Hand-over from this week's visit. The customer is a consumer brand that sells inexpensive flying toys and has them made under contract. They want a palm-sized ducted quadcopter, without a camera, for beginners who fly indoors. It sells on price, so every gram and every minute of labour counts. Volume is 200,000 a year.

What they need:

- **Size and mass:** inside 90 x 90 x 35 mm, and under 25 g ready to fly.
- **Flight:** 6 minutes on a charge, at an average of about 5 W. Full throttle must lift at least 1.5 times its weight, because it has to flip.
- **Control:** their existing four-channel 2.4 GHz handset, at 10 m indoors. The radio must pass EN 300 328.
- **Battery:** the spare pack that they already sell. It is one 3.7 V lithium cell, 150 mAh, good for 4.5 A, 4.7 g. It measures 26 x 17 x 7 mm, with a two-pole, 2.0 mm pitch socket standing 4 mm out of one end. Width can run 0.5 mm over; thickness runs from 6.7 to 7.7 mm as packs vary and swell. It is charged off the craft, so it must come out by hand.
- **Crashes:** these are constant. They ask for 20 N, about a hundred times the craft's weight, down on its top or sideways on its rim, without lasting damage. Blade tips must not catch furniture or curtains from the side.
- **Repair:** the owner replaces broken propellers at home.
- **Looks:** gloss black and white, like a small spacecraft, with lights that tell nose from tail.

The contract maker is a plastics moulder with a hand-assembly line. Its presses reach 150 MPa injection pressure, and its toolroom accepts no more than one side action on any mould.

The designer's answer:

**Lift from a 150 mAh pack**

The pack is given, so energy comes first. It holds 3.7 V x 0.15 Ah = 0.56 Wh, and at 5 W that is 6.7 minutes to empty. Six minutes leaves little to waste.

At the 25 g limit each rotor must hover 6.3 g and reach 9.4 g at full throttle. I aim for 20.6 g, which makes the hover 5.2 g each.

Large rotors hover more cheaply. If the four rings just touched inside the 90 mm square, each could be 45 mm over its lip. The circle left between them would then be 45 x 1.414 - 45 = 18.6 mm, too small for a board with four motor connections and its fixings, and a board under the rings would block the air. So I set the axes 44.5 mm apart with lips of 35.2 mm. That leaves a 27.7 mm circle in the middle and four gaps of 9.3 mm, and a cross-shaped board fits into them. Over the ducts the craft measures 2 x (22.25 + 17.6) = 79.7 mm.

Brushless motors would last longer, but each needs six switches, 24 in all. A brushed motor needs one. I take coreless brushed motors, 6 x 15 mm, that turn 50,000 rpm unloaded at 3.7 V. Their constant is 3.7 V / 5,236 rad/s = 0.71 mN m per amp, so 0.8 A gives about 0.5 mN m after friction. With 1.6 ohm in the winding, speed there is (3.7 - 1.28) / 0.00071, or about 33,000 rpm.

I estimate that a 30.2 mm four-blade propeller takes just that torque and gives 11 g. Hover then falls near 23,000 rpm and 0.5 x (23/33)² = 0.24 mN m, or about 0.44 A each with friction. Four motors draw up to 1.8 A, 6.5 W. The drive is pulsed and its flyback diodes carry part of that current, so the cell may give nearer 5 W. Direct drive therefore matches, and gears would only add shafts and bearings four times over. The propeller rides in the motor's own two bronze sleeves. Diagonal pairs turn the same way, so their torques cancel and yaw comes from the difference.

**One frame, no slides**

The frame is one moulding: four ducts, their struts, motor pods, board posts and battery cradle. Separate ducts would need joints just where crashes load them. I choose polypropylene because it is light and bends before it breaks. The two-plate mould has no slides and a gate on each duct's lip.

The duct walls are 0.8 mm, 7.5 mm deep, with a bell mouth. Throat radius is 15.6 mm, opening to 15.9 mm below the blade tips, so the tips clear by at least 0.8 mm. Three struts carry each pod. Two are T-shaped, with a 2 mm top and a 1.1 mm keel that deepens toward the pod. The inboard one is a 2.5 mm channel for the motor's wires.

Each pod is a collar on two legs with a round foot, and the four feet are the landing gear. Four crush ribs measure 5.8 mm across at mid-height and grip the 6.0 mm can. A 1.8 mm post in the foot touches the motor's plastic end cap in line with the shaft. When a propeller is pressed on, the force runs through that post to the bench and does not push the cap out of the can.

**A pack that needs no catch**

On top, under the canopy, the pack would force the owner to remove the canopy at every charge. Underneath, it slides out to the rear. The bay is 17.8 x 8 mm, which leaves 0.3 mm on the widest pack and 0.3 mm on the thickest. Two straps carry it. The roof channel sits between the straps in plan, so the two mould halves form both.

A moulded latch would stop the pack sliding but leave the thinnest one 1.3 mm of rattle. A foam pad in the roof takes up that play and holds the pack by friction. At 100 g the pack pulls with 0.0047 x 981 = 4.6 N; I estimate that the pad holds 6 N on the thinnest pack and 14 N on the thickest. It is cut to length from bevelled EVA strip, so it needs no mould.

**Two colours, and something to stand on**

Masking and painting 200,000 shells is hand labour. I make two gloss ABS mouldings instead: a black deck over a white spine that forms cockpit, side panels and tail. Three studs on the deck are heat staked through the spine. The board's lamps glow through the white, green in front and red behind.

The canopy has no screws. Notched ears straddle a peg on each side and snap 0.45 mm over a barb. The grooves inside the ears take the deck's one forked slide; the spine's mould simply opens and shuts.

A blow on the cockpit must miss the chips. Four feet under the spine stop 0.1 mm above bare board, where the cradle's walls rise to support it. The load lies close to the front pair, which takes about 89 % of 20 N, or 8.9 N each. On a 1.4 mm tip that is 5.8 MPa.

**Propellers that grip and come off**

Blades taper from 0.7 to 0.5 mm, and nylon is the tough plastic most likely to fill them at 150 MPa. Two tools make the two hands. The bore is blind: 0.81 mm guides the 0.8 mm shaft, then the last 1.6 mm is gauged to 0.75 ±0.03 mm. A tighter bore would hold better but be harder to prise off.

**Board and wires**

The board is 0.8 mm FR4 with a controller, gyro, radio and four 5 A switches. Four 1.4 x 4.5 mm screws hold it, and their tips stop inside the posts, clear of the pack. The aerial is a 28 mm wire, close to a quarter wave, running back inside the tail.

Each motor pair leaves its pod, runs under the inboard strut past a hook with a 0.6 mm gap, and plugs into the board from below. The battery lead is pinched in two notches in the rear bridge and hangs in a loop, so the pack can slide its 22 mm with the plug still in. That plug is also the switch.

**Assembly and service**

1. Press in the pad.
2. Feed each motor's leads through its pod and push the can home.
3. Screw down the board and plug in the motors.
4. Press on the propellers with each foot standing on the bench.
5. Snap on the staked canopy, then slide in the pack and plug it in.

A firm pull, about 7 N by estimate, takes the canopy off again.

**Against the brief**

- **Size:** met, 79.7 x 79.7 mm and about 30 mm high.
- **Mass:** met by estimate, 20.6 g, which leaves 4.4 g for the stiffer ducts and struts that the rim needs, though the flight time allows less.
- **6 minutes at 5 W:** to be tested. At 5 W the cell is flat in 6.7 minutes; if hover draws the full 1.8 A, it is flat in 5. The stiffer frame shortens both times, so the test has to be flown with it. Hover power grows with mass to the power 1.5, so even from 5 W, more than about 1.5 g extra costs the six minutes. Any stiffening beyond that must be saved on other parts.
- **Lift:** to be tested. 44 g over 20.6 g is 2.1 times the weight.
- **Handset at 10 m, EN 300 328:** to be tested.
- **Pack:** fits at both ends of its range and comes out by hand; the holding force is to be tested.
- **20 N on top:** to be tested. I expect some 27 MPa in the canopy and 0.2 mm of sag.
- **20 N on the rim:** missed. I estimate that the struts start to yield, and the duct reaches the blades, at about 9 N. Doubling every strut's width would reach 18 N at best and block another tenth of the airway. A frame that gives way, and firmware that stops the motors, do not meet the brief. Before release each duct needs a stiffening rib outside, where 5 mm a side is free, and deeper struts, both sized and tested for 20 N; their grams come off the flight time. The model still lacks both.
- **Guarded tips:** met from the side. The ring spans 16 to 23.5 mm above the floor; the tips run near 21 to 22 mm.
- **Propeller change:** to be tested. A stalled motor gives 2.3 A x 0.71 = 1.6 mN m, and the loosest, aged bore may hold only 1.5, so the firmware ramps the throttle. That helps at the start but not in a jam, so the bore's upper limit of 0.78 mm must come down as far as prising off allows.
- **Colours:** met. Lamp brightness through the white is to be tested.
- **Pack current:** one jammed motor asks for 3 x 0.8 + 2.3 = 4.7 A, or about 4.4 A once the voltage sags, right at the 4.5 A limit. Two jammed at once ask for 2 x 0.8 + 2 x 2.3 = 6.2 A, which is over it. The buyer must say whether the pack bears that until the cut; if not, the board needs a current limiter. Full throttle, 3.2 A, also exceeds the power plug's 2 A continuous rating, and a stall exceeds the motor plugs' 1 A. No burst rating is shown for either, and nothing yet limits how long full throttle lasts. The firmware must limit it to a time set by how hot the contacts get. A jam is cut within 0.5 s. Should the firmware hang, though, a jammed motor would go on turning 2.3 x 3.7 = 8.5 W into heat, enough to burn a hand or start a fire. So I take a controller with a built-in watchdog on its own clock, which only the flight loop resets. It is set to 0.3 s, and acts within 0.45 s even if that clock runs a third slow. It restarts the controller, whose pins let go of the switches, and pull-down resistors turn all four motors off. The firmware sees what restarted it and keeps them off until the pack is unplugged. The model does not specify this watchdog yet. No craft may be sold until this has been tested with the firmware halted and a propeller held, at hover and at full throttle.
- **Mould limits:** met on side actions, with one slide in all. Filling the thin blades at 150 MPa is to be tested; for the frame and canopy it isn't shown either, and the flow must be worked out before tools are cut.
- **200,000 a year:** to be tested on the line, since 800,000 motors are threaded by hand.
- **Cost:** not costed. Parts, tools and minutes of labour must be priced before release.

design.py (build123d, millimetres) builds the pieces and their assembly, and ends with product, the parts list, where each made piece names the folder of its shop programs. Part 1 of 2:

FILE: design.py
"""Palm-sized ducted quadcopter. The nose points to -y, the craft's left is +x, the feet stand on z = 0."""

import functools
import math

from build123d import *


# ---------------------------------------------------------------- rotors
ROTOR_PITCH = 44.5  # between neighbouring axes
ARM = ROTOR_PITCH / 2
ROTORS = {  # side in x, side in y, sense from above (1 anticlockwise), angle at which the blades stand
    "front left": (1, -1, -1, 0),
    "front right": (-1, -1, 1, 28),
    "rear right": (-1, 1, -1, 69),
    "rear left": (1, 1, 1, 57),
}

# ---------------------------------------------------------------- frame
FRAME_WALL = 0.8
DRAFT = 0.6
DUCT_BOTTOM, FLARE_Z, LIP_Z, DUCT_TOP = 16, 20, 23.1, 23.5
THROAT_R, FLARE_R, LIP_R = 15.6, 15.9, 17.6
LIP_WIDTH = 0.8
STRUT_STEP = 120  # the wire strut lies one step inboard of the strut that points sideways
STRUT_WIDTH, STRUT_BOTTOM, STRUT_TOP = 2, 16.5, 17.5
STRUT_HEEL, STRUT_RAMP = 18.8, 1.3  # each strut rises to meet the duct
STRUT_BLEND, ROOT_R = 0.9, 0.3  # at both ends of each strut, and at the roots of the ears
KEEL_WIDTH, KEEL_BOTTOM, KEEL_RUNOUT = 1.1, 15.6, 2  # a rib under each plain strut
KNEE_BOTTOM, KNEE_LENGTH = 14.4, 6  # it deepens to a knee at the pod
PIN_MARK_AT, PIN_MARK_D, PIN_MARK_DEPTH = 13.2, 1.4, 0.08  # the round mould mark near each strut's outer end
WIRE_STRUT_WIDTH, WIRE_STRUT_BOTTOM = 2.5, 15
GROOVE_WIDTH = 1.2  # for the motor's leads
HOOK_AT, HOOK_SIZE = 6.2, 1.8  # wire hook under its moulding window
HOOK_PAD, HOOK_PAD_END = 3.4, 8.4
HOOK_GAP, HOOK_WIDTH, HOOK_LEAD_IN = 0.6, 1.4, 0.4  # the leads slip in sideways, over the hook's bevelled tip
POD_R, POD_TOP, FOOT_R = 3.9, 18.3, 3.75
POD_BORE, POD_GRIP = 6.02, 5.8  # at the seat, and halfway up the crush ribs, a press fit that holds a 6 mm can with some 30 N
GRIP_ANGLE, GRIP_WIDTH, RIB_DRAFT, POD_LEAD_IN = 28, 1, 0.55, 0.3  # two ribs over each window
SEAT_Z, SEAT_GAP = 3.3, 4.4  # the can's rim stands on two ledges
CAP_POST_D, CAP_POST_DRAFT = 1.8, 2  # a post in the foot backs the motor's end cap under the shaft, when a propeller is pressed on or knocked
LEG_WIDTH, WINDOW_TOP = 4.4, 9.3
WINDOW_TURN = 135  # the windows look along the craft's diagonal
WEB = 0.95  # bridges and the cradle's front wall, at the lip
GUSSET_R = LIP_R + 0.25  # the webs rise to the lips within this radius
BRIDGE_TOP = 19.5
NOTCH_AT, NOTCH_WIDTH, NOTCH_TOP = 2.7, 0.75, 17.3  # two notches in the rear bridge pinch the power leads and relieve their pads
POST_SQUARE = 25.5
POST_AT = POST_SQUARE / math.sqrt(2)
POST_D, POST_PILOT, POST_LEAD_IN = 3, 1.1, 0.15
PEG_D, PEG_END = 1.3, 22.8
BARB_TIP, BARB_WIDTH = 20.45, 6.6  # a ridge at each peg's root snaps into the canopy's ear
BARB_RAMP, BARB_HOLD = 30, 45  # from upright: its lead-in, and its underside, over which a firm pull draws the canopy off
BARB_RISE, BARB_DROP = 0.6, 0.5
CRADLE_X, CRADLE_WALL = 9.5, 1.05  # middle of each side wall, and its thickness at the lip
CRADLE_LENGTH, CRADLE_STEP = 25, 11.5
BAY_WIDTH, BAY_HEIGHT = 17.8, 8  # for a 701726 pack that is 0.5 over width and has swollen by a tenth
STRAPS, STRAP_WIDTH, STRAP_T = (-3.7, 8.7), 3.2, 1.2  # their middles in y
STRAP_RAMP, STRAP_DROP = 1.4, 0.8  # the lead-in along each strap's rear edge
LEG_MARGIN, MOUTH_LEAD_IN = 0.3, 0.4  # the walls reach down beside each strap, and are bevelled at the bay's mouth
ROOF_Z, ROOF_POCKET = BRIDGE_TOP - FRAME_WALL, (17.6, 7.2)  # a channel over the pack, into which the foam pad is pressed
RIB_BOTTOM = 17.5  # ties the cradle to the side posts
STOP_TOP, STOP_WIDTH = 14, 11  # the front wall is cut down between the ducts
REST_LENGTH = 2.4  # the side walls rise to the board under each foot of the canopy

# ---------------------------------------------------------------- canopy
# Two mouldings: the deck lies one wall proud of the spine, which has its own gate marks, and shows a seam all round.
# They are staked together, and the four lamps on the board glow through the white spine
SHELL, SKIRT = 0.9, 1
SKIRT_DRAFT = 2
SEAM = 0.15
PANEL_Z = 24.4  # the deck bears on the spine's side panels here
WING_Z = PANEL_Z + SHELL
WING_SPAN, WING_KNEE, WING_TIP_Z = 20.8, 17.5, 24.9
WING_FRONT = -9.6
EDGE_R = 0.35
DECK_SCALLOP_R, SPINE_SCALLOP_R = 18.2, 17.8
NOSE_TIP, NOSE_CORNER = -26.6, (4.4, -25.1)
SKIRT_LINE = [(-30, LIP_Z), (-20, LIP_Z), (-10, 22.4), (30, 22.4)]  # lower edge (y, z); the nose rests on the front tie
EAR_WIDTH, EAR_BOTTOM = 7.4, 17.3
EAR_NOTCH, EAR_LEAD_IN = PEG_D + 0.2, 0.4  # each ear straddles its peg, and the notch opens downward behind it
GROOVE_PLAY = 0.05  # round the barb, in the groove inside each ear
# Rows across the craft: y, height in the middle, then corners (x, z) outward.
NOSE_ROWS = [
    (-27.5, 24.4, (2.2, 24.1), (6.5, 23.1)),
    (-24, 25.2, (2.2, 24.9), (6.5, 23.7)),
    (-20, 25.9, (2.3, 25.6), (6.5, 24.2)),
    (-16.5, 26.4, (2.8, 26.1), (7, 24.5)),
    (-13, 26.8, (4, 26.3), (8.2, 24.75)),
    (-9.4, 27, (5.2, 26.3), (10, 25)),
]
SHOULDER_ROWS = [
    (-10, 26.6, (5, 26.1), (8.2, 25)),
    (-7.4, 27.3, (5, 26.8), (9.2, 25.2)),
    (0, 27.2, (4.6, 26.7), (9.2, 25.2)),
]
FIN_ROWS = [
    (-4.4, 25, (4.5, 26.4), (5.1, 27.2), (8.7, 25.9), (9.6, 25.2)),
    (2, 25, (4.1, 26.4), (4.7, 27.2), (8, 25.9), (8.9, 25.2)),
    (7, 25, (3.7, 26.1), (4.4, 26.9), (7.2, 25.8), (8.2, 25.1)),
    (11.2, 25, (3.5, 25.8), (4.2, 26.4), (6.6, 25.6), (7.6, 25)),
]
FIN_ROOT = [(4, -4.3), (10, -1.5)]  # its swept front edge
HOOP_ROWS = [(-1.6, 29.1, (2, 29), (5.2, 25.9)), (8, 29.1, (1.7, 29), (4.9, 25.9))]
HOOP_EDGE = [(0, 0.8), (1.9, 0.9), (4, 7.2)]  # rear edge of the hoop behind the cockpit
FIN_EDGE = [(5.2, 10.6), (7.9, 7.2), (9.3, -0.7)]  # tip, knee and root
PANEL_EDGE = [(10.8, -2), (13, -2.6), (15.2, -1.6), (16.8, 1), (18.5, 6)]
SCOOP, SCOOP_DEPTH = [(2.6, 0.1), (4, 0.8), (3.9, 4.9)], 0.3
GRILLE_REAR, GRILLE_LENGTH, GRILLE_WIDTH = (-19.3, 25.2), 5.9, 3.4  # rear end of its floor (y, z)
GRILLE_SLOPE, GRILLE_SWEEP = 11, 0.6
LOUVRES, LOUVRE_PITCH, LOUVRE_WIDTH, LOUVRE_HEIGHT = 4, 1.3, 0.65, 0.35
COCKPIT_ROWS = [
    (-17, 26.1, (1.9, 26), (5.6, 22.9)),
    (-13, 28.1, (2, 27.95), (6, 24.3)),
    (-9, 29.3, (2.2, 29.15), (6, 25.6)),
    (-5, 29.8, (2.3, 29.6), (6, 25.5)),
    (0.6, 28.9, (1.9, 28.8), (6, 24.9)),
]
COCKPIT_FRONT, COCKPIT_CORNER_R = [(0, -16.3), (2.1, -16.3)], 2
COCKPIT_CHEEK = [(4.1, -12.8), (5.1, -8.4)]
COCKPIT_REAR = [(4.4, -0.1), (2, -1), (0, -0.7)]
RIM_Z, RIM_SLOPE, RIM_FLARE = 26.2, 2, 1.2  # the bevel round the cockpit
TAIL_ROWS = [
    (0, 28.85, (1.9, 28.8), (4.6, 25.6), (8.4, 24.1)),
    (7.5, 28.85, (1.55, 28.8), (4.1, 25.6), (8.2, 24.1)),
    (15, 28.7, (1.25, 28.65), (3.6, 25.7), (7.6, 24.1)),
    (22.5, 28.15, (1.05, 28.1), (3.1, 25.6), (6.4, 24)),
    (30, 27.25, (0.9, 27.2), (2.6, 25.2), (5.4, 23.9)),
]
TAIL_END, TAIL_TIP_R = [(5, 25.1), (2.9, 26.9), (2.2, 28.8), (0, 28.8)], 2
TAIL_SKIRT = [(-30, PANEL_Z - SHELL), (5, PANEL_Z - SHELL), (7, LIP_Z), (23, LIP_Z), (30, 25.2)]  # (y, z); it rests on the rear tie
FLANGE_EDGE = [(0, -19), (1.4, -19), (1.4, -15.6), (4.4, -9), (9.3, -7.7), (13, -4.9), (16.4, -3.4), (17.2, 0), (17.7, 6)]  # under the deck
STUDS = [(10.7, -4.4), (-10.7, -4.4), (0, -17.7)]  # heat stakes
STUD_D, STUD_HOLE, STUD_HEAD_D, STUD_HEAD, STUD_BOSS = 1, 1.25, 2, 0.4, 1.8
GATE_MARKS, GATE_MARK_D, GATE_MARK_DEPTH = [(-5.2, 29.8), (14.4, 28.7)], 1.1, 0.12  # (y, z) on cockpit and tail
CREASE_R = 0.8
PAD_AT, PAD_SIZE, PAD_T = (6.9, -1), (5, 9), 1.5  # the spine is thicker beside the hoop's window
FEET = [(9.2, -6.7), (9.55, 6.8)]  # on each side; pressed down, the spine stands on bare board over the cradle's walls
FOOT_D, FOOT_GAP = 1.4, 0.1
BRACE_T, BRACE_Z, BRACE_FROM = 0.95, 22.2, (3.8, 4.7)  # a rib ties each foot to the cockpit or the tail
BULKHEAD_Z = 24  # between the front feet, inside the cockpit

# ---------------------------------------------------------------- propeller
HUB_Z, HUB_D, HUB_HEIGHT = 18.8, 6.3, 7.5
HUB_WALL, HUB_WAIST = 0.75, 2.5  # widest at the waist, for draft
HUB_FLAT = 1.6
BOSS_D, BOSS_RECESS = 2.2, 0.5
PROP_BORE, BORE_LEAD_IN = 0.81, 0.15  # a blind bore guides the plain 0.8 mm shaft, whose tip stops on its floor
PROP_GRIP, GRIP_LENGTH, GRIP_TOLERANCE = 0.75, 1.6, 0.03  # its last stretch is a gauged press fit, which drives the propeller and still lets it be prised off
HUB_HOLE, HUB_HOLE_DEPTH = 0.8, 2.7  # in the dome; it cores out the boss
BLADES = 4
TRAILING_Y = -1.65  # the trailing edge is straight
BLADE_ROWS = [  # along the blade: x, leading edge y and z, trailing edge z
    (1, 1.6, 5.1, 0.7), (3, 2.7, 5.3, 0.85), (5, 3.5, 5.15, 1.05), (7, 3.85, 4.8, 1.25),
    (9, 3.65, 4.3, 1.45), (11, 3.1, 3.8, 1.65), (13, 2.4, 3.4, 1.85), (15, 1.65, 3.1, 2),
]
ROOT_THICKNESS, TIP_THICKNESS, CAMBER = 0.7, 0.5, 0.06  # the tip is as thin as the mould fills
NOSE_LENGTH, TAIL_LENGTH, TRAILING_EDGE = 0.6, 0.8, 0.1  # each section runs out from the tip's thickness to a round nose and a wedge behind

# ---------------------------------------------------------------- coreless motor 6 x 15
MOTOR_D, MOTOR_L, CAN_WALL = 6, 15, 0.35
MOTOR_Z = SEAT_Z + MOTOR_L
SHAFT_D, SHAFT_OUT, SHAFT_PLAY = 0.8, 4.5, 0.04
TUBE_D, TUBE_BORE, TUBE_OUT, TUBE_IN = 2.2, 1.6, 0.5, 11
SLEEVE_L = 1.4
MAGNET_D, MAGNET_L = 4.2, 9
COIL_D, COIL_BORE, COIL_TOP, COIL_L = 5.05, 4.45, -1, 11.2
DISC_T, COMMUTATOR_D, COMMUTATOR_L = 0.7, 1.4, 1.5
CAP_HEIGHT, CAP_BORE, CAP_FLOOR = 2, 4.2, -13.9
BRUSH_T, BRUSH_WIDTH = 0.1, 0.6
CAP_RECESS = 0.4
LEAD_AT, LEAD_D, LEAD_BEND = 1.35, 0.5, 1.6  # 32 AWG

# ---------------------------------------------------------------- flight board and plugs
BOARD_Z, BOARD_T = 20.3, 0.8
BOARD_REACH, BOARD_SCALLOP_R, BOARD_CORNER_R = 19.6, GUSSET_R + 0.3, 1.5
BOARD_HOLE = 1.6
SOCKET_ALONG, SOCKET_ASIDE = 21, 1.4  # from a rotor's axis, along its wire strut
SOCKET_SIZE, SOCKET_WALL, SOCKET_FLOOR = (4.25, 3.2, 4.2), 0.4, 1.2  # PicoBlade 53047, two poles
MOTOR_POLE_PITCH, MOTOR_PIN_D, MOTOR_PIN_HOLE, PIN_OFFSET = 1.25, 0.32, 0.5, 0.45
MOTOR_PLUG_OUT, KEY_WIDTH, PIN_TAIL = 1.2, 1.2, 0.6
POWER_PAD_Y, POWER_PAD_HOLE, POWER_LEAD_D = 12.6, 0.8, 0.9  # 26 AWG
POWER_SLACK, POWER_BEND, POWER_SAG = 10, 3, 3  # enough to draw the plug, or to slide the pack out with the plug in
AERIAL_AT, AERIAL_D, AERIAL_HOLE = (0, 3.8), 0.5, 0.6
AERIAL_RISE, AERIAL_BEND = 4.5, 2
AERIAL_WAY = [(0, 0), (-1.9, 11), (-1.9, 16), (0, 23)]  # in plan, from its pad; it bows round the rear screw
SCREW_D, SCREW_L, SCREW_POINT, SCREW_HEAD_D, SCREW_HEAD = 1.4, 4.5, 1.1, 2.7, 1.15  # the tips stay inside the posts, clear of the cell

# ---------------------------------------------------------------- battery
CELL_L, CELL_W, CELL_T = 26, 17, 7  # with its taped end
CELL_EDGE_R, CELL_WRAP, GUARD_T, GUARD_HEIGHT = 1.5, 0.4, 0.8, 5
CELL_FRONT, CELL_Z = -11.6, DUCT_BOTTOM - BAY_HEIGHT
PH_SIZE, PH_WALL, PH_OUT, PH_PITCH = (5.9, 4.5, 6), 0.5, 4, 2  # JST PH, two poles
PH_Z, PH_PLUG_OUT, PH_PIN = CELL_Z + 3.2, 2, 0.5
# The pack has no catch: a foam pad presses it on the straps. Squeezed by 30 %, it gives 10 N and holds with 8 N; on packs of 6.7 to 7.7 mm, 6 to 14 N
FOAM_SIZE, FOAM_BEVEL = (18, 7.6, 5.2), (2.1, 1.7)  # across the craft, along it and high; the bevels lead the pack in
FOAM_Y = sum(STRAPS) / 2

LOW = (Align.CENTER, Align.CENTER, Align.MIN)
HIGH = (Align.CENTER, Align.CENTER, Align.MAX)
POSTS = [(POST_AT, 0), (0, POST_AT), (-POST_AT, 0), (0, -POST_AT)]
STRAP_BOTTOM = CELL_Z - STRAP_T


def lean(height, angle=DRAFT):
    return height * math.tan(math.radians(angle))


def both_sides(points):
    """A half outline from the middle round to the middle, and its mirror image."""
    return [*points, *[(-x, y) for x, y in reversed(points) if x]]


# ================================================================ frame
@functools.cache
def duct_bore():
    """The air's way through a duct, out to the middle of its wall."""
    with BuildPart() as bore:
        with BuildSketch(Plane.XZ):
            middle = FRAME_WALL / 2
            Polygon((0, DUCT_BOTTOM), (THROAT_R + middle, DUCT_BOTTOM), (FLARE_R + middle, FLARE_Z + 1), (LIP_R - middle, LIP_Z),
                    (LIP_R - middle, DUCT_TOP + 1), (0, DUCT_TOP + 1), align=None)
        revolve(axis=Axis.Z)
    return bore.part


@functools.cache
def pod():
    """Collar, two legs and a round foot; the windows look along x."""
    with BuildPart() as body:
        with BuildSketch(Plane.XZ):
            with BuildLine():
                Polyline((FOOT_R, FOOT_R), (POD_R, STRUT_BOTTOM), (POD_R - lean(POD_TOP - STRUT_BOTTOM, 1), POD_TOP), (0, POD_TOP), (0, 0))
                RadiusArc((0, 0), (FOOT_R, FOOT_R), -FOOT_R)
            make_face()
        revolve(axis=Axis.Z)
        with BuildSketch(Plane.XY.offset(-1)):
            with GridLocations(LEG_WIDTH + POD_R - lean(WINDOW_TOP, 1), 0, 2, 1):
                Rectangle(POD_R, 3 * POD_R)
        extrude(amount=WINDOW_TOP + 1, taper=1, mode=Mode.SUBTRACT)
    return body.part


@functools.cache
def pod_room():
    """The can's seat with its lead-in, and the hollow under it in which the leads turn beside the end cap's post."""
    with BuildPart() as room:
        with Locations((0, 0, FOOT_R)):
            Sphere(FOOT_R - FRAME_WALL - 0.05, rotation=(0, 0, 90))
        with BuildSketch():
            Rectangle(2 * POD_R, SEAT_GAP)
        extrude(amount=SEAT_Z + 0.1, taper=-2, mode=Mode.INTERSECT)
        with BuildSketch(Plane.XZ):
            r, mouth = POD_BORE / 2 + lean(POD_TOP - SEAT_Z, 0.65), MOTOR_D / 2 + POD_LEAD_IN
            Polygon((0, SEAT_Z), (POD_BORE / 2, SEAT_Z), (r, POD_TOP - POD_LEAD_IN), (mouth + 0.1, POD_TOP + POD_LEAD_IN), (0, POD_TOP + POD_LEAD_IN), align=None)
        revolve(axis=Axis.Z)
        cap = SEAT_Z + CAP_RECESS
        Cone(CAP_POST_D / 2 + lean(cap, CAP_POST_DRAFT), CAP_POST_D / 2, cap, align=LOW, mode=Mode.SUBTRACT)
        with BuildPart(mode=Mode.SUBTRACT):  # the ribs, each with a ramp at its top
            with BuildSketch(Plane.XZ):
                ramp = POD_TOP - 4 * POD_LEAD_IN
                half = (WINDOW_TOP + ramp) / 2
                Polygon((POD_GRIP / 2 - lean(half - SEAT_Z, RIB_DRAFT), SEAT_Z), (mouth, SEAT_Z), (mouth, POD_TOP - POD_LEAD_IN), (POD_GRIP / 2 + lean(ramp - half, RIB_DRAFT), ramp), align=None)
            revolve(axis=Axis.Z)
            with BuildPart(mode=Mode.INTERSECT):
                for angle in (GRIP_ANGLE, -GRIP_ANGLE):
                    with BuildSketch(Plane.XY.offset(SEAT_Z)):
                        Rectangle(3 * POD_R, GRIP_WIDTH, rotation=angle)
                    extrude(amount=POD_TOP - SEAT_Z, taper=DRAFT)
    return room.part


def strut(width):
    """A spoke along x from the pod to the duct, with a heel at each end."""
    start, end = POD_BORE / 2, THROAT_R + FRAME_WALL / 2
    with BuildPart() as spoke:
        with BuildSketch(Plane.XY.offset(STRUT_BOTTOM)) as plan:
            Circle(end)
            Circle(THROAT_R + 0.1, mode=Mode.SUBTRACT)
            Circle(POD_R - 0.05)
            Rectangle(THROAT_R + FRAME_WALL / 4, width, align=(Align.MIN, Align.CENTER))
            fillet([v for v in plan.vertices() if abs(abs(v.Y) - width / 2) < 0.01], STRUT_BLEND)
            Rectangle(LIP_R, width + 3 * STRUT_BLEND, align=(Align.MIN, Align.CENTER), mode=Mode.INTERSECT)
            Circle(start, mode=Mode.SUBTRACT)
        extrude(amount=STRUT_HEEL - STRUT_BOTTOM, taper=1.5)
        with BuildSketch(Plane.XZ):
            Polygon((0, POD_TOP - 0.2), (POD_R, POD_TOP - 0.2), (POD_R + STRUT_RAMP / 2, STRUT_TOP), (THROAT_R - STRUT_RAMP, STRUT_TOP),
                    (end, STRUT_HEEL), (end, DUCT_TOP), (0, DUCT_TOP), align=None)
        extrude(amount=POD_R, both=True, mode=Mode.SUBTRACT)
        with Locations((PIN_MARK_AT, 0, STRUT_TOP - PIN_MARK_DEPTH)):
            Cylinder(PIN_MARK_D / 2, 1, align=LOW, mode=Mode.SUBTRACT)
    return spoke.part


def plain_strut():
    """An outboard spoke: a T in section, whose keel runs from a knee at the pod to the duct's lower edge."""
    start, end = POD_R - 0.3, THROAT_R + FRAME_WALL / 2
    with BuildPart() as spoke:
        add(strut(STRUT_WIDTH))
        with BuildSketch(Plane.XZ):
            Polygon((start, KNEE_BOTTOM), (POD_R + KNEE_LENGTH, KEEL_BOTTOM), (THROAT_R - KEEL_RUNOUT, KEEL_BOTTOM), (THROAT_R - 0.2, DUCT_BOTTOM), (end, DUCT_BOTTOM),
                    (end, STRUT_BOTTOM), (start, STRUT_BOTTOM), align=None)
        extrude(amount=KEEL_WIDTH / 2, both=True)
    return spoke.part


def wire_strut():
    """The inboard spoke: a channel that opens downward, with a hook across it."""
    with BuildPart() as spoke:
        add(strut(WIRE_STRUT_WIDTH))
        with Locations((POD_BORE / 2, 0, WIRE_STRUT_BOTTOM)):
            along = (Align.MIN, Align.CENTER, Align.MIN)
            Box(THROAT_R + FRAME_WALL / 2 - POD_BORE / 2, WIRE_STRUT_WIDTH, STRUT_BOTTOM - WIRE_STRUT_BOTTOM, align=along)
            Box(HOOK_PAD_END - POD_BORE / 2, HOOK_PAD, STRUT_TOP - WIRE_STRUT_BOTTOM, align=along)
        with BuildSketch(Plane.XZ):
            roof = STRUT_TOP - FRAME_WALL
            Polygon((0, 0), (LIP_R, 0), (LIP_R, DUCT_BOTTOM), (THROAT_R - 0.5, DUCT_BOTTOM), (THROAT_R - 1.5, roof), (0, roof), align=None)
        extrude(amount=GROOVE_WIDTH / 2, both=True, mode=Mode.SUBTRACT)
        with Locations((HOOK_AT, 0, WIRE_STRUT_BOTTOM)):
            Box(HOOK_SIZE, HOOK_SIZE, DUCT_TOP, align=LOW, mode=Mode.SUBTRACT)
        with BuildSketch(Plane.YZ.offset(HOOK_AT)):
            back, stem, tip, top = HOOK_PAD / 2, HOOK_SIZE / 2, -HOOK_WIDTH / 2, WIRE_STRUT_BOTTOM - HOOK_GAP
            Polygon((back, top - FRAME_WALL), (back, WIRE_STRUT_BOTTOM), (stem, WIRE_STRUT_BOTTOM), (stem, top), (tip + 1.5 * HOOK_LEAD_IN, top),
                    (tip, top - HOOK_LEAD_IN), (tip, top - FRAME_WALL), align=None)
        extrude(amount=HOOK_WIDTH / 2, both=True)
    return spoke.part


def rotor_corner():
    """The front left duct with its struts and pod, about the rotor's axis."""
    with BuildPart() as corner:
        with BuildSketch(Plane.XZ):
            with BuildLine():
                low = Polyline((FLARE_R, FLARE_Z), (THROAT_R, STRUT_BOTTOM), (THROAT_R + 0.1, DUCT_BOTTOM), (THROAT_R + FRAME_WALL, DUCT_BOTTOM), (FLARE_R + FRAME_WALL, FLARE_Z))
                TangentArc(low @ 1, (LIP_R, LIP_Z), tangent=low % 1)
                ThreePointArc((LIP_R, LIP_Z), (LIP_R - LIP_WIDTH / 2, DUCT_TOP), (LIP_R - LIP_WIDTH, LIP_Z + 0.15))
                TangentArc(low @ 0, (LIP_R - LIP_WIDTH, LIP_Z + 0.15), tangent=-(low % 0))
            make_face()
        revolve(axis=Axis.Z)
        with Locations(Rot(Z=0), Rot(Z=-STRUT_STEP)):
            add(plain_strut())
        with Locations(Rot(Z=STRUT_STEP)):
            add(wire_strut())
        with Locations(Rot(Z=WINDOW_TURN)):
            add(pod())
            add(pod_room(), mode=Mode.SUBTRACT)
    return corner.part


def board_bay(radius, draft):
    """The room between the four ducts, from the bridges up; at its floor it keeps this far from the rotors' axes."""
    with BuildPart() as bay:
        with BuildSketch(Plane.XY.offset(BRIDGE_TOP)):
            Rectangle(2 * (PEG_END + 1), 2 * POST_AT + POST_D + 1)
        extrude(amount=DUCT_TOP - BRIDGE_TOP, taper=-draft)
        with Locations((0, 0, BRIDGE_TOP)):
            with GridLocations(ROTOR_PITCH, ROTOR_PITCH, 2, 2):
                Cone(radius, radius - lean(DUCT_TOP - BRIDGE_TOP, draft), DUCT_TOP - BRIDGE_TOP, align=LOW, mode=Mode.SUBTRACT)
    return bay.part


def stop_notch(depth):
    """The cut-out in the top of the cradle's front wall."""
    with BuildPart() as notch:
        with BuildSketch(Plane.XZ.offset(WEB / 2 - CELL_FRONT)):
            with Locations((0, STOP_TOP)):
                Trapezoid(STOP_WIDTH + 2 * lean(DUCT_TOP - STOP_TOP, 3), DUCT_TOP - STOP_TOP, 93, align=(Align.CENTER, Align.MIN))
        extrude(amount=depth / 2, both=True)
    return notch.part


def web(length, bottom):
    """An upright wall along y that hangs from the height of the lips and thins downward."""
    with BuildPart() as wall:
        with BuildSketch(Plane.XY.offset(LIP_Z)):
            Rectangle(WEB, length)
        extrude(amount=bottom - LIP_Z, taper=DRAFT)
    return wall.part


def bridges():
    """Four bridges that carry the board's posts, and a tie under nose and tail."""
    span = 2 * (ARM - THROAT_R) + 2
    with BuildPart() as webs:
        with PolarLocations(POST_AT, 4):
            add(web(span, DUCT_BOTTOM))
        with Locations((NOTCH_AT, POST_AT, NOTCH_TOP), (-NOTCH_AT, POST_AT, NOTCH_TOP)):
            Box(NOTCH_WIDTH, 2 * WEB, NOTCH_TOP, align=HIGH, mode=Mode.SUBTRACT)
        with PolarLocations(ARM, 2, 90):
            add(web(span, BRIDGE_TOP))
    return webs.part


def strap_bands():
    """The two bands across the cradle in which its straps lie; they widen upward."""
    with BuildPart() as bands:
        with BuildSketch(Plane.YZ):
            with Locations(*[(y, STRAP_BOTTOM) for y in STRAPS]):
                Trapezoid(STRAP_WIDTH + 2 * lean(LIP_Z - STRAP_BOTTOM, 1), LIP_Z - STRAP_BOTTOM, 91, align=(Align.CENTER, Align.MIN))
        extrude(amount=CRADLE_X - 0.1, both=True)
    return bands.part


def straps():
    """Two straps under the pack, each with a ramp at its rear edge, and a guide up the wall at each end."""
    with BuildPart() as floor:
        with BuildSketch(Plane.YZ):
            with Locations(*[(y + STRAP_WIDTH / 2, STRAP_BOTTOM) for y in STRAPS]):
                Polygon((-STRAP_WIDTH - 1, 0), (1, 0), (1, STRAP_T - STRAP_DROP), (0.1, STRAP_T - STRAP_DROP), (-STRAP_RAMP, STRAP_T), (-STRAP_WIDTH - 1, STRAP_T), align=None)
        extrude(amount=CRADLE_X, both=True)
        with BuildSketch(Plane.XZ):
            inner = BAY_WIDTH / 2
            Polygon((inner - lean(STRAP_T), STRAP_BOTTOM), (CRADLE_X, STRAP_BOTTOM), (CRADLE_X, BRIDGE_TOP), (inner + lean(BRIDGE_TOP - CELL_Z), BRIDGE_TOP), align=None)
            mirror(about=Plane.YZ)
        extrude(amount=CRADLE_LENGTH / 2, both=True)
        add(strap_bands(), mode=Mode.INTERSECT)
    return floor.part


def roof():
    """A channel from wall to wall between the straps' bands, which opens downward."""
    with BuildPart() as beam:
        with Locations((0, FOAM_Y, DUCT_BOTTOM)):
            Box(2 * CRADLE_X - 0.2, STRAPS[1] - STRAPS[0], BRIDGE_TOP - DUCT_BOTTOM, align=LOW)
        add(strap_bands(), mode=Mode.SUBTRACT)
        chamfer(beam.faces().sort_by(Axis.Z)[0].edges().sort_by(Axis.Y)[-1], ROOT_R)
        with Locations((0, FOAM_Y, ROOF_Z)):
            Box(*ROOF_POCKET, ROOF_Z - DUCT_BOTTOM, align=HIGH, mode=Mode.SUBTRACT)
    return beam.part


def cradle():
    """Two side walls, two straps under the pack, a roof over it and a wall in front; the rear is open."""
    end, inner, outer, thinning = CRADLE_LENGTH / 2, CRADLE_X - CRADLE_WALL / 2, CRADLE_X + CRADLE_WALL / 2, lean(LIP_Z - STRAP_BOTTOM)
    with BuildPart() as holder:
        with BuildSketch(Plane.XZ):
            Polygon((outer, LIP_Z), (inner, LIP_Z), (inner + thinning, STRAP_BOTTOM), (outer - thinning, STRAP_BOTTOM), align=None)
            mirror(about=Plane.YZ)
        extrude(amount=end, both=True)
        with BuildSketch(Plane.YZ):
            Polygon((0.2 - end, CRADLE_STEP), (end - 0.2, CRADLE_STEP), (end, LIP_Z), (-end, LIP_Z), align=None)
            with Locations(*[(y, STRAP_BOTTOM) for y in STRAPS]):
                leg = STRAP_WIDTH / 2 + LEG_MARGIN
                Polygon(*both_sides([(leg, 0), (leg + LEG_MARGIN, CRADLE_STEP - STRAP_BOTTOM)]), align=None)
        extrude(amount=ARM, both=True, mode=Mode.INTERSECT)
        with BuildSketch(Plane.XY.offset(DUCT_BOTTOM)):  # the mouth flares
            Polygon(*both_sides([(inner, end - 4 * MOUTH_LEAD_IN), (inner + 1.5 * MOUTH_LEAD_IN, end)]), align=None)
        extrude(amount=-BAY_HEIGHT, mode=Mode.SUBTRACT)
        add(straps())
        add(roof())
        with Locations(Location((0, CELL_FRONT - WEB / 2), 90)):
            add(web(2 * CRADLE_X, CRADLE_STEP))
        add(stop_notch(2 * WEB), mode=Mode.SUBTRACT)
        with PolarLocations((CRADLE_X + POST_AT) / 2, 2):
            with Locations((0, 0, RIB_BOTTOM)):
                Box(POST_AT - CRADLE_X, FRAME_WALL, BRIDGE_TOP - RIB_BOTTOM, align=LOW)
    return holder.part


def barb_section(play=0.0):
    """The outline (x, z) of the ridge that holds an ear, from the post outward; with play, of the groove that takes it."""
    tip, drop, rise = BARB_TIP + play, BARB_DROP + play, BARB_RISE + 6 * play
    low, high = BRIDGE_TOP - BARB_DROP, BRIDGE_TOP - BARB_DROP + drop + rise
    return [(POST_AT, low), (tip - lean(drop, BARB_HOLD), low), (tip, low + drop), (tip - lean(rise, BARB_RAMP), high), (POST_AT, high)]


@functools.cache
def make_frame():
    with BuildPart() as corners:
        with Locations((ARM, -ARM)):
            add(rotor_corner())
        mirror(about=Plane.YZ)
        mirror(about=Plane.XZ)
    with BuildPart() as frame:
        add(bridges())
        add(cradle())
        add(board_bay(GUSSET_R, 1), mode=Mode.SUBTRACT)
        with GridLocations(ROTOR_PITCH, ROTOR_PITCH, 2, 2):
            add(duct_bore(), mode=Mode.SUBTRACT)
        with BuildSketch(Plane.XZ):
            Polygon(*barb_section(), align=None)
            mirror(about=Plane.YZ)
        extrude(amount=BARB_WIDTH / 2, both=True)
        with Locations(*[(side * CRADLE_X, y, BRIDGE_TOP) for _, y in FEET for side in (1, -1)]):
            Box(FRAME_WALL, REST_LENGTH, BOARD_Z - BRIDGE_TOP, align=LOW)
        with BuildSketch(Plane.XY.offset(BRIDGE_TOP)) as posts:
            with Locations(*POSTS):
                Circle(POST_D / 2)
        extrude(posts.sketch, BOARD_Z - BRIDGE_TOP, taper=1)
        extrude(posts.sketch, DUCT_BOTTOM - BRIDGE_TOP, taper=1)
        with BuildSketch(Plane.XY.offset(BRIDGE_TOP)) as pegs:
            with PolarLocations(POST_AT, 2):
                RectangleRounded(2 * (PEG_END - POST_AT), PEG_D, 0.4)
            Rectangle(2 * POST_AT, 2 * PEG_D, mode=Mode.SUBTRACT)
            split(bisect_by=Plane.XZ)
        revolve(pegs.sketch, Axis((0, 0, BRIDGE_TOP), (1, 0, 0)))
        with Locations(*[(x, y, BOARD_Z) for x, y in POSTS]):
            CounterSinkHole(POST_PILOT / 2, POST_PILOT / 2 + POST_LEAD_IN, BOARD_Z - BRIDGE_TOP, 60)
        with Locations(*[(x, y, BRIDGE_TOP) for x, y in POSTS]):  # the pilots open downward with their pins' draft
            Cone(POST_PILOT / 2 + lean(BRIDGE_TOP - DUCT_BOTTOM), POST_PILOT / 2, BRIDGE_TOP - DUCT_BOTTOM, align=HIGH, mode=Mode.SUBTRACT)
        add(corners.part)
    return frame.part


# ================================================================ canopy
UNDER = 15  # the canopy's outer bodies reach down to here, and their rooms further


def inset(line, wall):
    """A line of corners (x, z), moved square to itself toward its underside."""
    normals = [Vector(a[1] - b[1], b[0] - a[0]).normalized() for a, b in zip(line, line[1:])]
    pairs = zip([normals[0], *normals], [*normals, normals[-1]])
    moved = [Vector(*p) - (m + n) * (wall / (1 + m.dot(n))) for p, (m, n) in zip(line, pairs)]
    return [(p.X, p.Y) for p in moved]


def hill(rows, wall=0.0, ruled=False, radius=0.0):
    """A body lofted along y through symmetric rows; with a wall, the room under it."""
    floor = UNDER - 2 * bool(wall)
    with BuildPart() as body:
        for y, middle, *corners in rows:
            line = inset([*[(-x, z) for x, z in reversed(corners)], (0, middle), *corners], wall)
            with BuildSketch(Plane.XZ.offset(-y)) as section:
                Polygon(*reversed(line), (line[0][0], floor), (line[-1][0], floor), align=None)
                if radius:
                    fillet([v for v in section.vertices() if 0.01 < abs(v.X) < line[-1][0] - 0.01], radius)
        loft(ruled=ruled)
    return body.part


def fins(wall=0.0):
    """The two swept fins beside the hoop; with a wall, the room under them."""
    floor = UNDER - 2 * bool(wall)
    with BuildPart() as body:
        for y, _, *corners in FIN_ROWS:
            line = [(x, z - wall * 1.1) for x, z in corners]
            if wall:
                line = [(line[0][0] - 1, line[1][1]), line[1], line[3][:1] + (PANEL_Z - 0.1,)]
            with BuildSketch(Plane.XZ.offset(-y)):
                Polygon(*reversed(line), (line[0][0], floor), (line[-1][0], floor), align=None)
        loft()
        with BuildSketch(Plane.XY):
            (xa, ya), (xb, yb) = FIN_ROOT
            Polygon((0, ya + wall), (xa, ya + wall), (xb, yb + wall), (xb, ARM), (0, ARM), align=None)
        extrude(amount=2 * DUCT_TOP, mode=Mode.INTERSECT)
        mirror(about=Plane.YZ)
    return body.part


def wings(wall=0.0):
    """The flat deck from tip to tip, which droops at its ends; with a wall, the room under it."""
    floor, end = UNDER - 2 * bool(wall), WING_SPAN + 1
    drop = (WING_Z - WING_TIP_Z) * ((end - WING_KNEE) / (WING_SPAN - WING_KNEE)) ** 2
    with BuildPart() as body:
        with BuildSketch(Plane.XZ.offset(-WING_FRONT - wall)):
            with BuildLine():
                Polyline((end, WING_Z - drop - wall), (end, floor), (0, floor), (0, WING_Z - wall), (WING_KNEE, WING_Z - wall))
                TangentArc((WING_KNEE, WING_Z - wall), (end, WING_Z - drop - wall), tangent=(1, 0))
            make_face()
            mirror(about=Plane.YZ)
        extrude(amount=-ARM)
    return body.part


def scallops(radius, height):
    """Four cones round the ducts that have this radius at this height and give the skirts their draft."""
    with BuildPart() as cones:
        with Locations((0, 0, height - 12)):
            with GridLocations(ROTOR_PITCH, ROTOR_PITCH, 2, 2):
                Cone(radius - lean(12, SKIRT_DRAFT), radius + lean(12, SKIRT_DRAFT), 24, align=LOW)
    return cones.part


def drafted(outline, wall=0.0, radius=0.0):
    """An upright body with draft that has this half outline at the height of the wings, less a wall; a radius rounds its rear end."""
    low = UNDER - 3
    with BuildPart() as body:
        with BuildSketch(Plane.XY.offset(low)) as plan:
            Polygon(*both_sides(outline), align=None)
            if radius:
                fillet([v for v in plan.vertices().group_by(Axis.Y)[-1] if abs(v.X) > 0.01], radius)
            offset(amount=lean(WING_Z - low, SKIRT_DRAFT) - wall, kind=Kind.INTERSECTION)
        extrude(amount=20, taper=SKIRT_DRAFT)
    return body.part


def deck_plan(wall=0.0):
    with BuildPart() as plan:
        slope = (NOSE_CORNER[1] - NOSE_TIP) / NOSE_CORNER[0]
        add(drafted([(0, NOSE_TIP), (WING_SPAN, NOSE_TIP + slope * WING_SPAN), (WING_SPAN, 14), (0, 14)], wall))
        add(scallops(DECK_SCALLOP_R + wall, WING_Z), mode=Mode.SUBTRACT)
    return plan.part


def under_line(line):
    """All that lies under a line (y, z), from side to side."""
    with BuildPart() as body:
        with BuildSketch(Plane.YZ):
            Polygon(*reversed(line), (line[0][0], UNDER - 2), (line[-1][0], UNDER - 2), align=None)
        extrude(amount=2 * ARM, both=True)
    return body.part


def cockpit_outline(grow):
    with BuildSketch() as outline:
        with BuildLine():
            Line(*COCKPIT_FRONT)
            ThreePointArc(COCKPIT_FRONT[-1], *COCKPIT_CHEEK)
            Polyline(COCKPIT_CHEEK[-1], *COCKPIT_REAR)
            mirror(about=Plane.YZ)
        make_face()
        fillet([v for v in outline.vertices() if v.Y < COCKPIT_CHEEK[0][1] and abs(v.X) > 1], COCKPIT_CORNER_R)
        offset(amount=grow, kind=Kind.INTERSECTION)
    return outline.sketch


def cockpit_plan(grow=0.0):
    """The cockpit's outline, as an upright body with draft."""
    with BuildPart() as plan:
        with BuildSketch(Plane.XY.offset(PANEL_Z - 2)):
            add(cockpit_outline(grow + lean(4, 1)))
        extrude(amount=9, taper=1)
    return plan.part


def cockpit_bevel():
    """A funnel that breaks the deck's edge round the cockpit; it rises rearward with the deck."""
    throat = Plane.XY.offset(RIM_Z).rotated((RIM_SLOPE, 0, 0))
    with BuildPart() as funnel:
        for rise in (0, RIM_FLARE):
            with BuildSketch(throat.offset(rise)):
                add(cockpit_outline(rise))
        loft(ruled=True)
    return funnel.part


GRILLE_PLANE = Plane((0, *GRILLE_REAR), (1, 0, 0), (0, -math.sin(math.radians(GRILLE_SLOPE)), math.cos(math.radians(GRILLE_SLOPE))))


def chevron(y, length, width):
    return both_sides([(0, y - length - GRILLE_SWEEP), (width / 2, y - length), (width / 2, y), (0, y - GRILLE_SWEEP)])


def top_rim(body):
    """The edges at which a body's top meets its upright sides."""
    sides = [f for f in body.faces() if f.bounding_box().min.Z < UNDER + 0.1 < f.bounding_box().max.Z]
    return [e for f in sides for e in f.edges() if e.bounding_box().min.Z > LIP_Z]


@functools.cache
def deck_body():
    """The deck's outside, as a solid."""
    with BuildPart() as nose:
        add(hill(NOSE_ROWS, radius=3 * CREASE_R))
        add(deck_plan(), mode=Mode.INTERSECT)
        fillet([e for e in top_rim(nose.part) if e.center().Y < WING_FRONT], EDGE_R)
    with BuildPart() as span:
        add(wings())
        add(deck_plan(), mode=Mode.INTERSECT)
        with BuildSketch(Plane.XY.offset(UNDER - 1)):  # the bays for the side panels
            with BuildLine():
                Spline(FIN_EDGE[-1], *PANEL_EDGE)
                Polyline(PANEL_EDGE[-1], (PANEL_EDGE[-1][0], ARM), (0, ARM), (0, FIN_EDGE[-1][1]), FIN_EDGE[-1])
            make_face()
            mirror(about=Plane.YZ)
        extrude(amount=DUCT_TOP, mode=Mode.SUBTRACT)
        fillet([e for e in top_rim(span.part) if abs(e.center().X) > FIN_EDGE[-1][0] and e.center().Y < EAR_WIDTH / 2], EDGE_R)
    with BuildPart() as body:
        add(span.part)
        add(nose.part)
        add(hill(SHOULDER_ROWS, ruled=True))
        add(cockpit_bevel(), mode=Mode.SUBTRACT)
        add(hill(HOOP_ROWS, ruled=True, radius=CREASE_R))
        with BuildPart(mode=Mode.SUBTRACT):  # a scoop in each flank of the hoop
            with BuildSketch(Plane.XY.offset(WING_Z)):
                Polygon(*SCOOP, align=None)
                mirror(about=Plane.YZ)
            extrude(amount=6)
            add(hill(HOOP_ROWS, SCOOP_DEPTH, ruled=True), mode=Mode.SUBTRACT)
        add(fins())
        with BuildPart(mode=Mode.SUBTRACT):  # the grille, with its louvres left standing
            with BuildSketch(GRILLE_PLANE):
                Polygon(*chevron(0, GRILLE_LENGTH, GRILLE_WIDTH), align=None)
            extrude(amount=2, dir=(0, 0, 1))
            with BuildSketch(GRILLE_PLANE):
                for k in range(LOUVRES):
                    Polygon(*chevron(LOUVRE_WIDTH - (k + 1) * LOUVRE_PITCH, LOUVRE_WIDTH, GRILLE_WIDTH + 0.2), align=None)
            extrude(amount=LOUVRE_HEIGHT, dir=(0, 0, 1), mode=Mode.SUBTRACT)
        add(cockpit_plan(SEAM + 0.05), mode=Mode.SUBTRACT)
        with BuildSketch(Plane.XY.offset(UNDER - 1)):  # the rear edges of hoop and fins
            Polygon(*both_sides([*HOOP_EDGE, *FIN_EDGE[:-1], (FIN_ROOT[-1][0], FIN_EDGE[-2][1] - 5), (FIN_ROOT[-1][0], ARM), (0, ARM)]), align=None)
        extrude(amount=DUCT_TOP, mode=Mode.SUBTRACT)
    return body.part


def ear_grooves(length=EAR_WIDTH + 1):
    """The groove across the inside of each ear, into which the frame's barb snaps."""
    with BuildPart() as grooves:
        with BuildSketch(Plane.XZ.offset(EAR_WIDTH / 2 + 0.5)):
            Polygon(*barb_section(GROOVE_PLAY), align=None)
            mirror(about=Plane.YZ)
        extrude(amount=-length)
    return grooves.part


@functools.cache
def deck_room():
    """All that lies under the deck's wall, skirts and ears."""
    with BuildPart() as room:
        add(wings(SHELL))
        add(hill(NOSE_ROWS, SHELL))
        add(hill(SHOULDER_ROWS, SHELL, ruled=True))
        add(hill([(y + 0.1, *rest) for y, *rest in HOOP_ROWS], SHELL + SCOOP_DEPTH / 2, ruled=True))
        add(fins(SHELL))
        add(deck_plan(SKIRT), mode=Mode.INTERSECT)
        with BuildSketch(GRILLE_PLANE.offset(-SHELL + 0.1)):
            Polygon(*chevron(0.4, GRILLE_LENGTH + 1.2, GRILLE_WIDTH + 0.8), align=None)
        extrude(amount=2, dir=(0, 0, 1), mode=Mode.SUBTRACT)
        with BuildPart():
            add(under_line(SKIRT_LINE))
            with BuildPart(mode=Mode.SUBTRACT):  # the ears hang below the skirts
                with BuildSketch(Plane.YZ) as ear:
                    root, skirt = EAR_WIDTH / 2, SKIRT_LINE[-1][1]
                    Polygon(*both_sides([(root - lean(skirt - EAR_BOTTOM, SKIRT_DRAFT), EAR_BOTTOM), (root, skirt), (EAR_WIDTH, skirt), (EAR_WIDTH, WING_Z)]), align=None)
                    fillet([v for v in ear.vertices() if abs(abs(v.X) - root) < 0.01], ROOT_R)
                extrude(amount=2 * ARM, both=True)
                add(drafted([(0, -ARM), (WING_SPAN, -ARM), (WING_SPAN, ARM), (0, ARM)], SKIRT), mode=Mode.SUBTRACT)
        with BuildSketch(Plane.XZ):  # a bevel inside each ear's lower edge
            inner = WING_SPAN - SKIRT + lean(WING_Z - EAR_BOTTOM, SKIRT_DRAFT)
            Polygon(*both_sides([(inner + EAR_LEAD_IN, EAR_BOTTOM), (inner - EAR_LEAD_IN, EAR_BOTTOM + 4 * EAR_LEAD_IN)]), align=None)
        extrude(amount=EAR_WIDTH, both=True)
        with BuildSketch(Plane.YZ):  # the notches for the pegs
            with BuildLine():
                r, mouth = EAR_NOTCH / 2, EAR_NOTCH / 2 + EAR_LEAD_IN
                Polyline(*both_sides([(r, BRIDGE_TOP), (r + 0.05, EAR_BOTTOM + EAR_LEAD_IN), (mouth, EAR_BOTTOM)]))
                ThreePointArc((-r, BRIDGE_TOP), (0, BRIDGE_TOP + r), (r, BRIDGE_TOP))
            make_face()
        extrude(amount=ARM, both=True)
    return room.part


def studs(staked):
    """Three studs under the deck, with their heads as staked or straight as moulded."""
    under = PANEL_Z - SHELL
    with BuildPart() as pins:
        with Locations(*[(x, y, PANEL_Z + SHELL / 2) for x, y in STUDS]):
            Cylinder(STUD_D / 2, 1.5 * SHELL + (0 if staked else STUD_HEAD * (STUD_HEAD_D / STUD_D) ** 2), align=HIGH)
        with Locations((*STUDS[-1], PANEL_Z)):
            Cylinder(STUD_BOSS / 2, 1.4, align=LOW)
        if staked:
            with Locations(*[(x, y, under) for x, y in STUDS]):
                Cylinder(STUD_HEAD_D / 2, STUD_HEAD, align=HIGH)
    return pins.part


def make_canopy_deck(staked=True):
    with BuildPart() as deck:
        add(deck_body())
        add(deck_room(), mode=Mode.SUBTRACT)
        add(ear_grooves(), mode=Mode.SUBTRACT)
        add(studs(staked))
    return deck.part


def spine_plan(wall=0.0):
    with BuildPart() as plan:
        add(drafted([(0, -ARM), (ARM, -ARM), (ARM, TAIL_END[0][1] - 3), *TAIL_END], wall, TAIL_TIP_R))
        add(scallops(SPINE_SCALLOP_R + wall, PANEL_Z), mode=Mode.SUBTRACT)
    return plan.part


def spine_shape(wall=0.0):
    """Side panels, tail and cockpit as one body; with a wall, the room under them."""
    with BuildPart() as body:
        with Locations((0, 0, PANEL_Z - wall)):
            Box(2 * ARM + 2, 3 * ARM, PANEL_Z - UNDER + wall, align=HIGH)
        add(hill(TAIL_ROWS, wall, radius=0 if wall else CREASE_R))
        with BuildPart():
            add(hill(COCKPIT_ROWS, wall, radius=0 if wall else CREASE_R))
            add(cockpit_plan(-wall), mode=Mode.INTERSECT)
        add(spine_plan(wall), mode=Mode.INTERSECT)
    return body.part


@functools.cache
def spine_body():
    """The spine's outside, as a solid."""
    with BuildPart() as body:
        add(spine_shape())
        with BuildPart(mode=Mode.SUBTRACT):  # the flange's edge, and the window in which the deck's hoop stands
            with BuildSketch(Plane.XY.offset(PANEL_Z - 2)):
                Polygon(*both_sides([(0, -2 * ARM), (2 * ARM, -2 * ARM), (2 * ARM, FLANGE_EDGE[-1][1]), *reversed(FLANGE_EDGE)]), align=None)
                (xa, ya), (xb, yb), (xc, yc) = HOOP_EDGE
                Polygon(*both_sides([(0, -2), (xc + 0.4, -2), (xc + 0.4, yc + SEAM), (xc - SEAM, yc + SEAM), (xb - SEAM, yb + SEAM), (xa, ya + SEAM)]), align=None)
                with Locations(*STUDS):
                    Circle(STUD_HOLE / 2)
            extrude(amount=10)
            add(cockpit_plan(), mode=Mode.SUBTRACT)
        with Locations(*[(0, y, z - GATE_MARK_DEPTH) for y, z in GATE_MARKS]):
            Cylinder(GATE_MARK_D / 2, 1, align=LOW, mode=Mode.SUBTRACT)
    return body.part


@functools.cache
def spine_feet():
    """Four feet with their ribs, and a bulkhead in the cockpit; all thin downward."""
    sole = BOARD_Z + BOARD_T + FOOT_GAP
    with BuildPart() as feet:
        with BuildSketch(Plane.XY.offset(BULKHEAD_Z)):
            with Locations((0, FEET[0][1])):
                Rectangle(2 * BRACE_FROM[1], SHELL)
        extrude(amount=GATE_MARKS[0][1] - BULKHEAD_Z, taper=-DRAFT)
        with BuildSketch(Plane.XY.offset(BRACE_Z)):
            for (x, y), start in zip(FEET, BRACE_FROM):
                with Locations((x, y)):
                    Rectangle(x - start, BRACE_T, align=(Align.MAX, Align.CENTER))
            mirror(about=Plane.YZ)
        extrude(amount=WING_Z - BRACE_Z, taper=-DRAFT)
        with Locations(*[(side * x, y, sole) for x, y in FEET for side in (1, -1)]):
            Cone(FOOT_D / 2, FOOT_D / 2 + lean(PANEL_Z - sole, 1), PANEL_Z - sole, align=LOW)
    return feet.part

@functools.cache
def spine_room():
    with BuildPart() as room:
        add(spine_shape(SHELL))
        add(under_line(TAIL_SKIRT))
        with BuildPart(mode=Mode.SUBTRACT):  # the pads, which also run under the cockpit's walls
            with BuildSketch(Plane.XY.offset(PANEL_Z - PAD_T)):
                with Locations(PAD_AT, (-PAD_AT[0], PAD_AT[1])):
                    RectangleRounded(*PAD_SIZE, 1)
                with Locations((0, PAD_AT[1] - PAD_SIZE[1] / 2)):
                    Rectangle(2 * PAD_AT[0], PAD_SIZE[1] / 2 - PAD_AT[1], align=(Align.CENTER, Align.MIN))
            extrude(amount=2 * PAD_T, taper=-SKIRT_DRAFT)
            add(cockpit_plan(-SHELL), mode=Mode.SUBTRACT)
        add(spine_feet(), mode=Mode.SUBTRACT)
    return room.part


def make_canopy_spine():
    with BuildPart() as spine:
        add(spine_body())
        add(spine_room(), mode=Mode.SUBTRACT)
    return spine.part


# ================================================================ propellers
def camber_line(row):
    """Trailing edge, crest and leading edge of a blade section, as (y, z), and the unit vector square to its chord."""
    _, lead_y, lead_z, trail_z = row
    trail, lead = Vector(TRAILING_Y, trail_z), Vector(lead_y, lead_z)
    chord = lead - trail
    up = Vector(-chord.Y, chord.X).normalized()
    return trail, (trail + lead) / 2 + up * (CAMBER * chord.length), lead, up


def blade():
    """A cambered blade that thins toward its tip and its edges."""
    with BuildPart() as vane:
        for row in BLADE_ROWS:
            trail, crest, lead, up = camber_line(row)
            thickness = ROOT_THICKNESS + (TIP_THICKNESS - ROOT_THICKNESS) * (row[0] / BLADE_ROWS[-1][0]) ** 2
            ahead, behind = ((edge - crest - up * (0.7 * CAMBER * (lead - trail).length)).normalized() for edge in (lead, trail))
            nose, tail = lead - ahead * NOSE_LENGTH, trail - behind * TAIL_LENGTH
            nose_side, tail_side = Vector(-ahead.Y, ahead.X) * (TIP_THICKNESS / 2), Vector(behind.Y, -behind.X) * (TIP_THICKNESS / 2)
            land, half = Vector(0, TRAILING_EDGE / 2), up * (thickness / 2)
            with BuildSketch(Plane.YZ.offset(row[0])):
                with BuildLine():
                    ThreePointArc(tail - tail_side, crest - half, nose - nose_side)
                    Bezier(nose - nose_side, lead + ahead * (NOSE_LENGTH / 3) - nose_side * 0.8, lead + ahead * (NOSE_LENGTH / 3) + nose_side * 0.8, nose + nose_side)
                    ThreePointArc(nose + nose_side, crest + half, tail + tail_side)
                    Polyline(tail + tail_side, trail + land, trail - land, tail - tail_side)
                make_face()
        loft()
    return vane.part


def hub_room():
    """The ring that is cored out round the boss, and the bore."""
    r, boss = HUB_D / 2 - HUB_WALL, BOSS_D / 2
    with BuildPart() as room:
        with BuildSketch(Plane.XZ):
            with BuildLine():
                shoulder, crown = (r - lean(4.5, 1), 4.5), (boss + lean(6, 1), HUB_HEIGHT - 1.1)
                floor = MOTOR_Z + SHAFT_OUT - HUB_Z
                Polyline(crown, (boss, BOSS_RECESS), (PROP_BORE / 2 + BORE_LEAD_IN, BOSS_RECESS), (PROP_BORE / 2, BOSS_RECESS + 2 * BORE_LEAD_IN),
                         (PROP_BORE / 2, floor - GRIP_LENGTH - BORE_LEAD_IN), (PROP_GRIP / 2, floor - GRIP_LENGTH), (PROP_GRIP / 2, floor), (0, floor), (0, -1), (r, -1), (r, 0), shoulder)
                RadiusArc(shoulder, crown, -r)
            make_face()
        revolve(axis=Axis.Z)
    return room.part


@functools.cache
def make_propeller_ccw():
    r = HUB_D / 2
    with BuildPart() as propeller:
        with BuildSketch(Plane.XZ):
            with BuildLine():
                dome = HUB_HEIGHT - r + 0.2
                side = Polyline((HUB_FLAT / 2, HUB_HEIGHT), (0, HUB_HEIGHT), (0, 0), (r - lean(HUB_WAIST), 0), (r, HUB_WAIST), (r - lean(dome - HUB_WAIST), dome))
                TangentArc(side @ 1, side @ 0, tangent=side % 1)
            make_face()
        revolve(axis=Axis.Z)
        with PolarLocations(0, BLADES):
            add(blade())
        add(hub_room(), mode=Mode.SUBTRACT)
        with Locations((0, 0, HUB_HEIGHT)):
            Hole(HUB_HOLE / 2, HUB_HOLE_DEPTH)
    return propeller.part


def make_propeller_cw():
    with BuildPart() as propeller:
        add(mirror(make_propeller_ccw(), Plane.XZ, mode=Mode.PRIVATE))
    return propeller.part


# ================================================================ motor, about the middle of its front face
def tube(outer, bore, top, length):
    with BuildPart() as ring:
        with BuildSketch(Plane.XY.offset(top)):
            Circle(outer / 2)
            Circle(bore / 2, mode=Mode.SUBTRACT)
        extrude(amount=-length)
    return ring.part


def make_motor_can():
    with BuildPart() as can:
        Cylinder(MOTOR_D / 2, MOTOR_L, align=HIGH)
        fillet(can.edges().group_by(Axis.Z)[-1], 0.4)
        with Locations((0, 0, -CAN_WALL)):
            Cylinder(MOTOR_D / 2 - CAN_WALL, MOTOR_L, align=HIGH, mode=Mode.SUBTRACT)
        Hole(TUBE_D / 2)
    return can.part


def make_motor_bearing_tube():
    return tube(TUBE_D, TUBE_BORE, TUBE_OUT, TUBE_OUT + TUBE_IN)


def make_motor_bearing():
    return tube(TUBE_BORE, SHAFT_D + SHAFT_PLAY, 0, SLEEVE_L)


def make_motor_magnet():
    return tube(MAGNET_D, TUBE_D, MAGNET_L - TUBE_IN, MAGNET_L)


def make_motor_coil():
    return tube(COIL_D, COIL_BORE, COIL_TOP, COIL_L)


def make_motor_commutator():
    with BuildPart() as commutator:
        with Locations((0, 0, COIL_TOP - COIL_L)):
            Cylinder(COIL_BORE / 2, DISC_T, align=LOW)
            Cylinder(COMMUTATOR_D / 2, COMMUTATOR_L, align=HIGH)
            Hole(SHAFT_D / 2)
    return commutator.part


def make_motor_shaft():
    with BuildPart() as shaft:
        with Locations((0, 0, SHAFT_OUT)):
            Cylinder(SHAFT_D / 2, SHAFT_OUT - CAP_FLOOR - SHAFT_PLAY, align=HIGH)
        chamfer(shaft.edges().filter_by(GeomType.CIRCLE), 0.1)
    return shaft.part


def make_motor_end_cap():
    with BuildPart() as cap:
        with Locations((0, 0, CAP_RECESS - MOTOR_L)):
            Cylinder(MOTOR_D / 2 - CAN_WALL, CAP_HEIGHT, align=LOW)
        with Locations((0, 0, CAP_FLOOR)):
            Cylinder(CAP_BORE / 2, CAP_HEIGHT, align=LOW, mode=Mode.SUBTRACT)
    return cap.part


def make_motor_brush():
    """A leaf that stands on its terminal in the cap and lies against the commutator."""
    with BuildPart() as brush:
        with Locations((-COMMUTATOR_D / 2, COMMUTATOR_D / 2 + SHAFT_PLAY / 4, CAP_FLOOR + 0.3)):
            Box(COMMUTATOR_D / 2 + LEAD_AT, BRUSH_T, BRUSH_WIDTH, align=Align.MIN)
        with Locations((LEAD_AT, COMMUTATOR_D / 2, CAP_FLOOR)):
            Box(LEAD_D, LEAD_D, BRUSH_WIDTH + 0.3, align=LOW)
    return brush.part


# ================================================================ board, plugs and battery
def wire_strut_angle(x, y):
    """The way that the wire strut points from the rotor on these sides."""
    return math.degrees(math.atan2(-y * math.sin(math.radians(STRUT_STEP)), x * math.cos(math.radians(STRUT_STEP))))


def on_strut(x, y):
    """A frame on the floor under that rotor, with x along its wire strut."""
    return Location((x * ARM, y * ARM, 0), wire_strut_angle(x, y))


def socket_place(x, y):
    return on_strut(x, y) * Location((SOCKET_ALONG, x * y * SOCKET_ASIDE, BOARD_Z), 90)


def socket_pins(x, y):
    """Plus and minus of that motor's socket, in plan."""
    return [tuple((socket_place(x, y) * Pos(side * MOTOR_POLE_PITCH / 2, 0)).position)[:2] for side in (1, -1)]


POWER_PADS = [(NOTCH_AT, POWER_PAD_Y), (-NOTCH_AT, POWER_PAD_Y)]  # plus, minus


def make_flight_board():
    with BuildPart() as board:
        with BuildSketch() as outline:
            Rectangle(2 * BOARD_REACH, 2 * BOARD_REACH)
            with GridLocations(ROTOR_PITCH, ROTOR_PITCH, 2, 2):
                Circle(BOARD_SCALLOP_R, mode=Mode.SUBTRACT)
            fillet(outline.vertices(), BOARD_CORNER_R)
        extrude(amount=BOARD_T)
        with Locations(*POSTS):
            Hole(BOARD_HOLE / 2)
        with Locations(*[pin for x, y, *_ in ROTORS.values() for pin in socket_pins(x, y)]):
            Hole(MOTOR_PIN_HOLE / 2)
        with Locations(*POWER_PADS):
            Hole(POWER_PAD_HOLE / 2)
        with Locations(AERIAL_AT):
            Hole(AERIAL_HOLE / 2)
    return board.part


def socket_shell(size, wall):
    """A two-pole header's housing: it hangs under z = 0, opens downward and has a keyway in one wall."""
    width, depth, height = size
    with BuildPart() as shell:
        Box(width, depth, height, align=HIGH)
        with Locations((0, 0, -SOCKET_FLOOR)):
            Box(width - 2 * wall, depth - 2 * wall, height, align=HIGH, mode=Mode.SUBTRACT)
        chamfer(shell.faces().sort_by(Axis.Z)[0].inner_wires()[0].edges(), wall / 2)
        with Locations((0, depth / 2, -SOCKET_FLOOR)):
            Box(KEY_WIDTH + 0.1, 2 * wall + 0.1, height, align=HIGH, mode=Mode.SUBTRACT)
    return shell.part
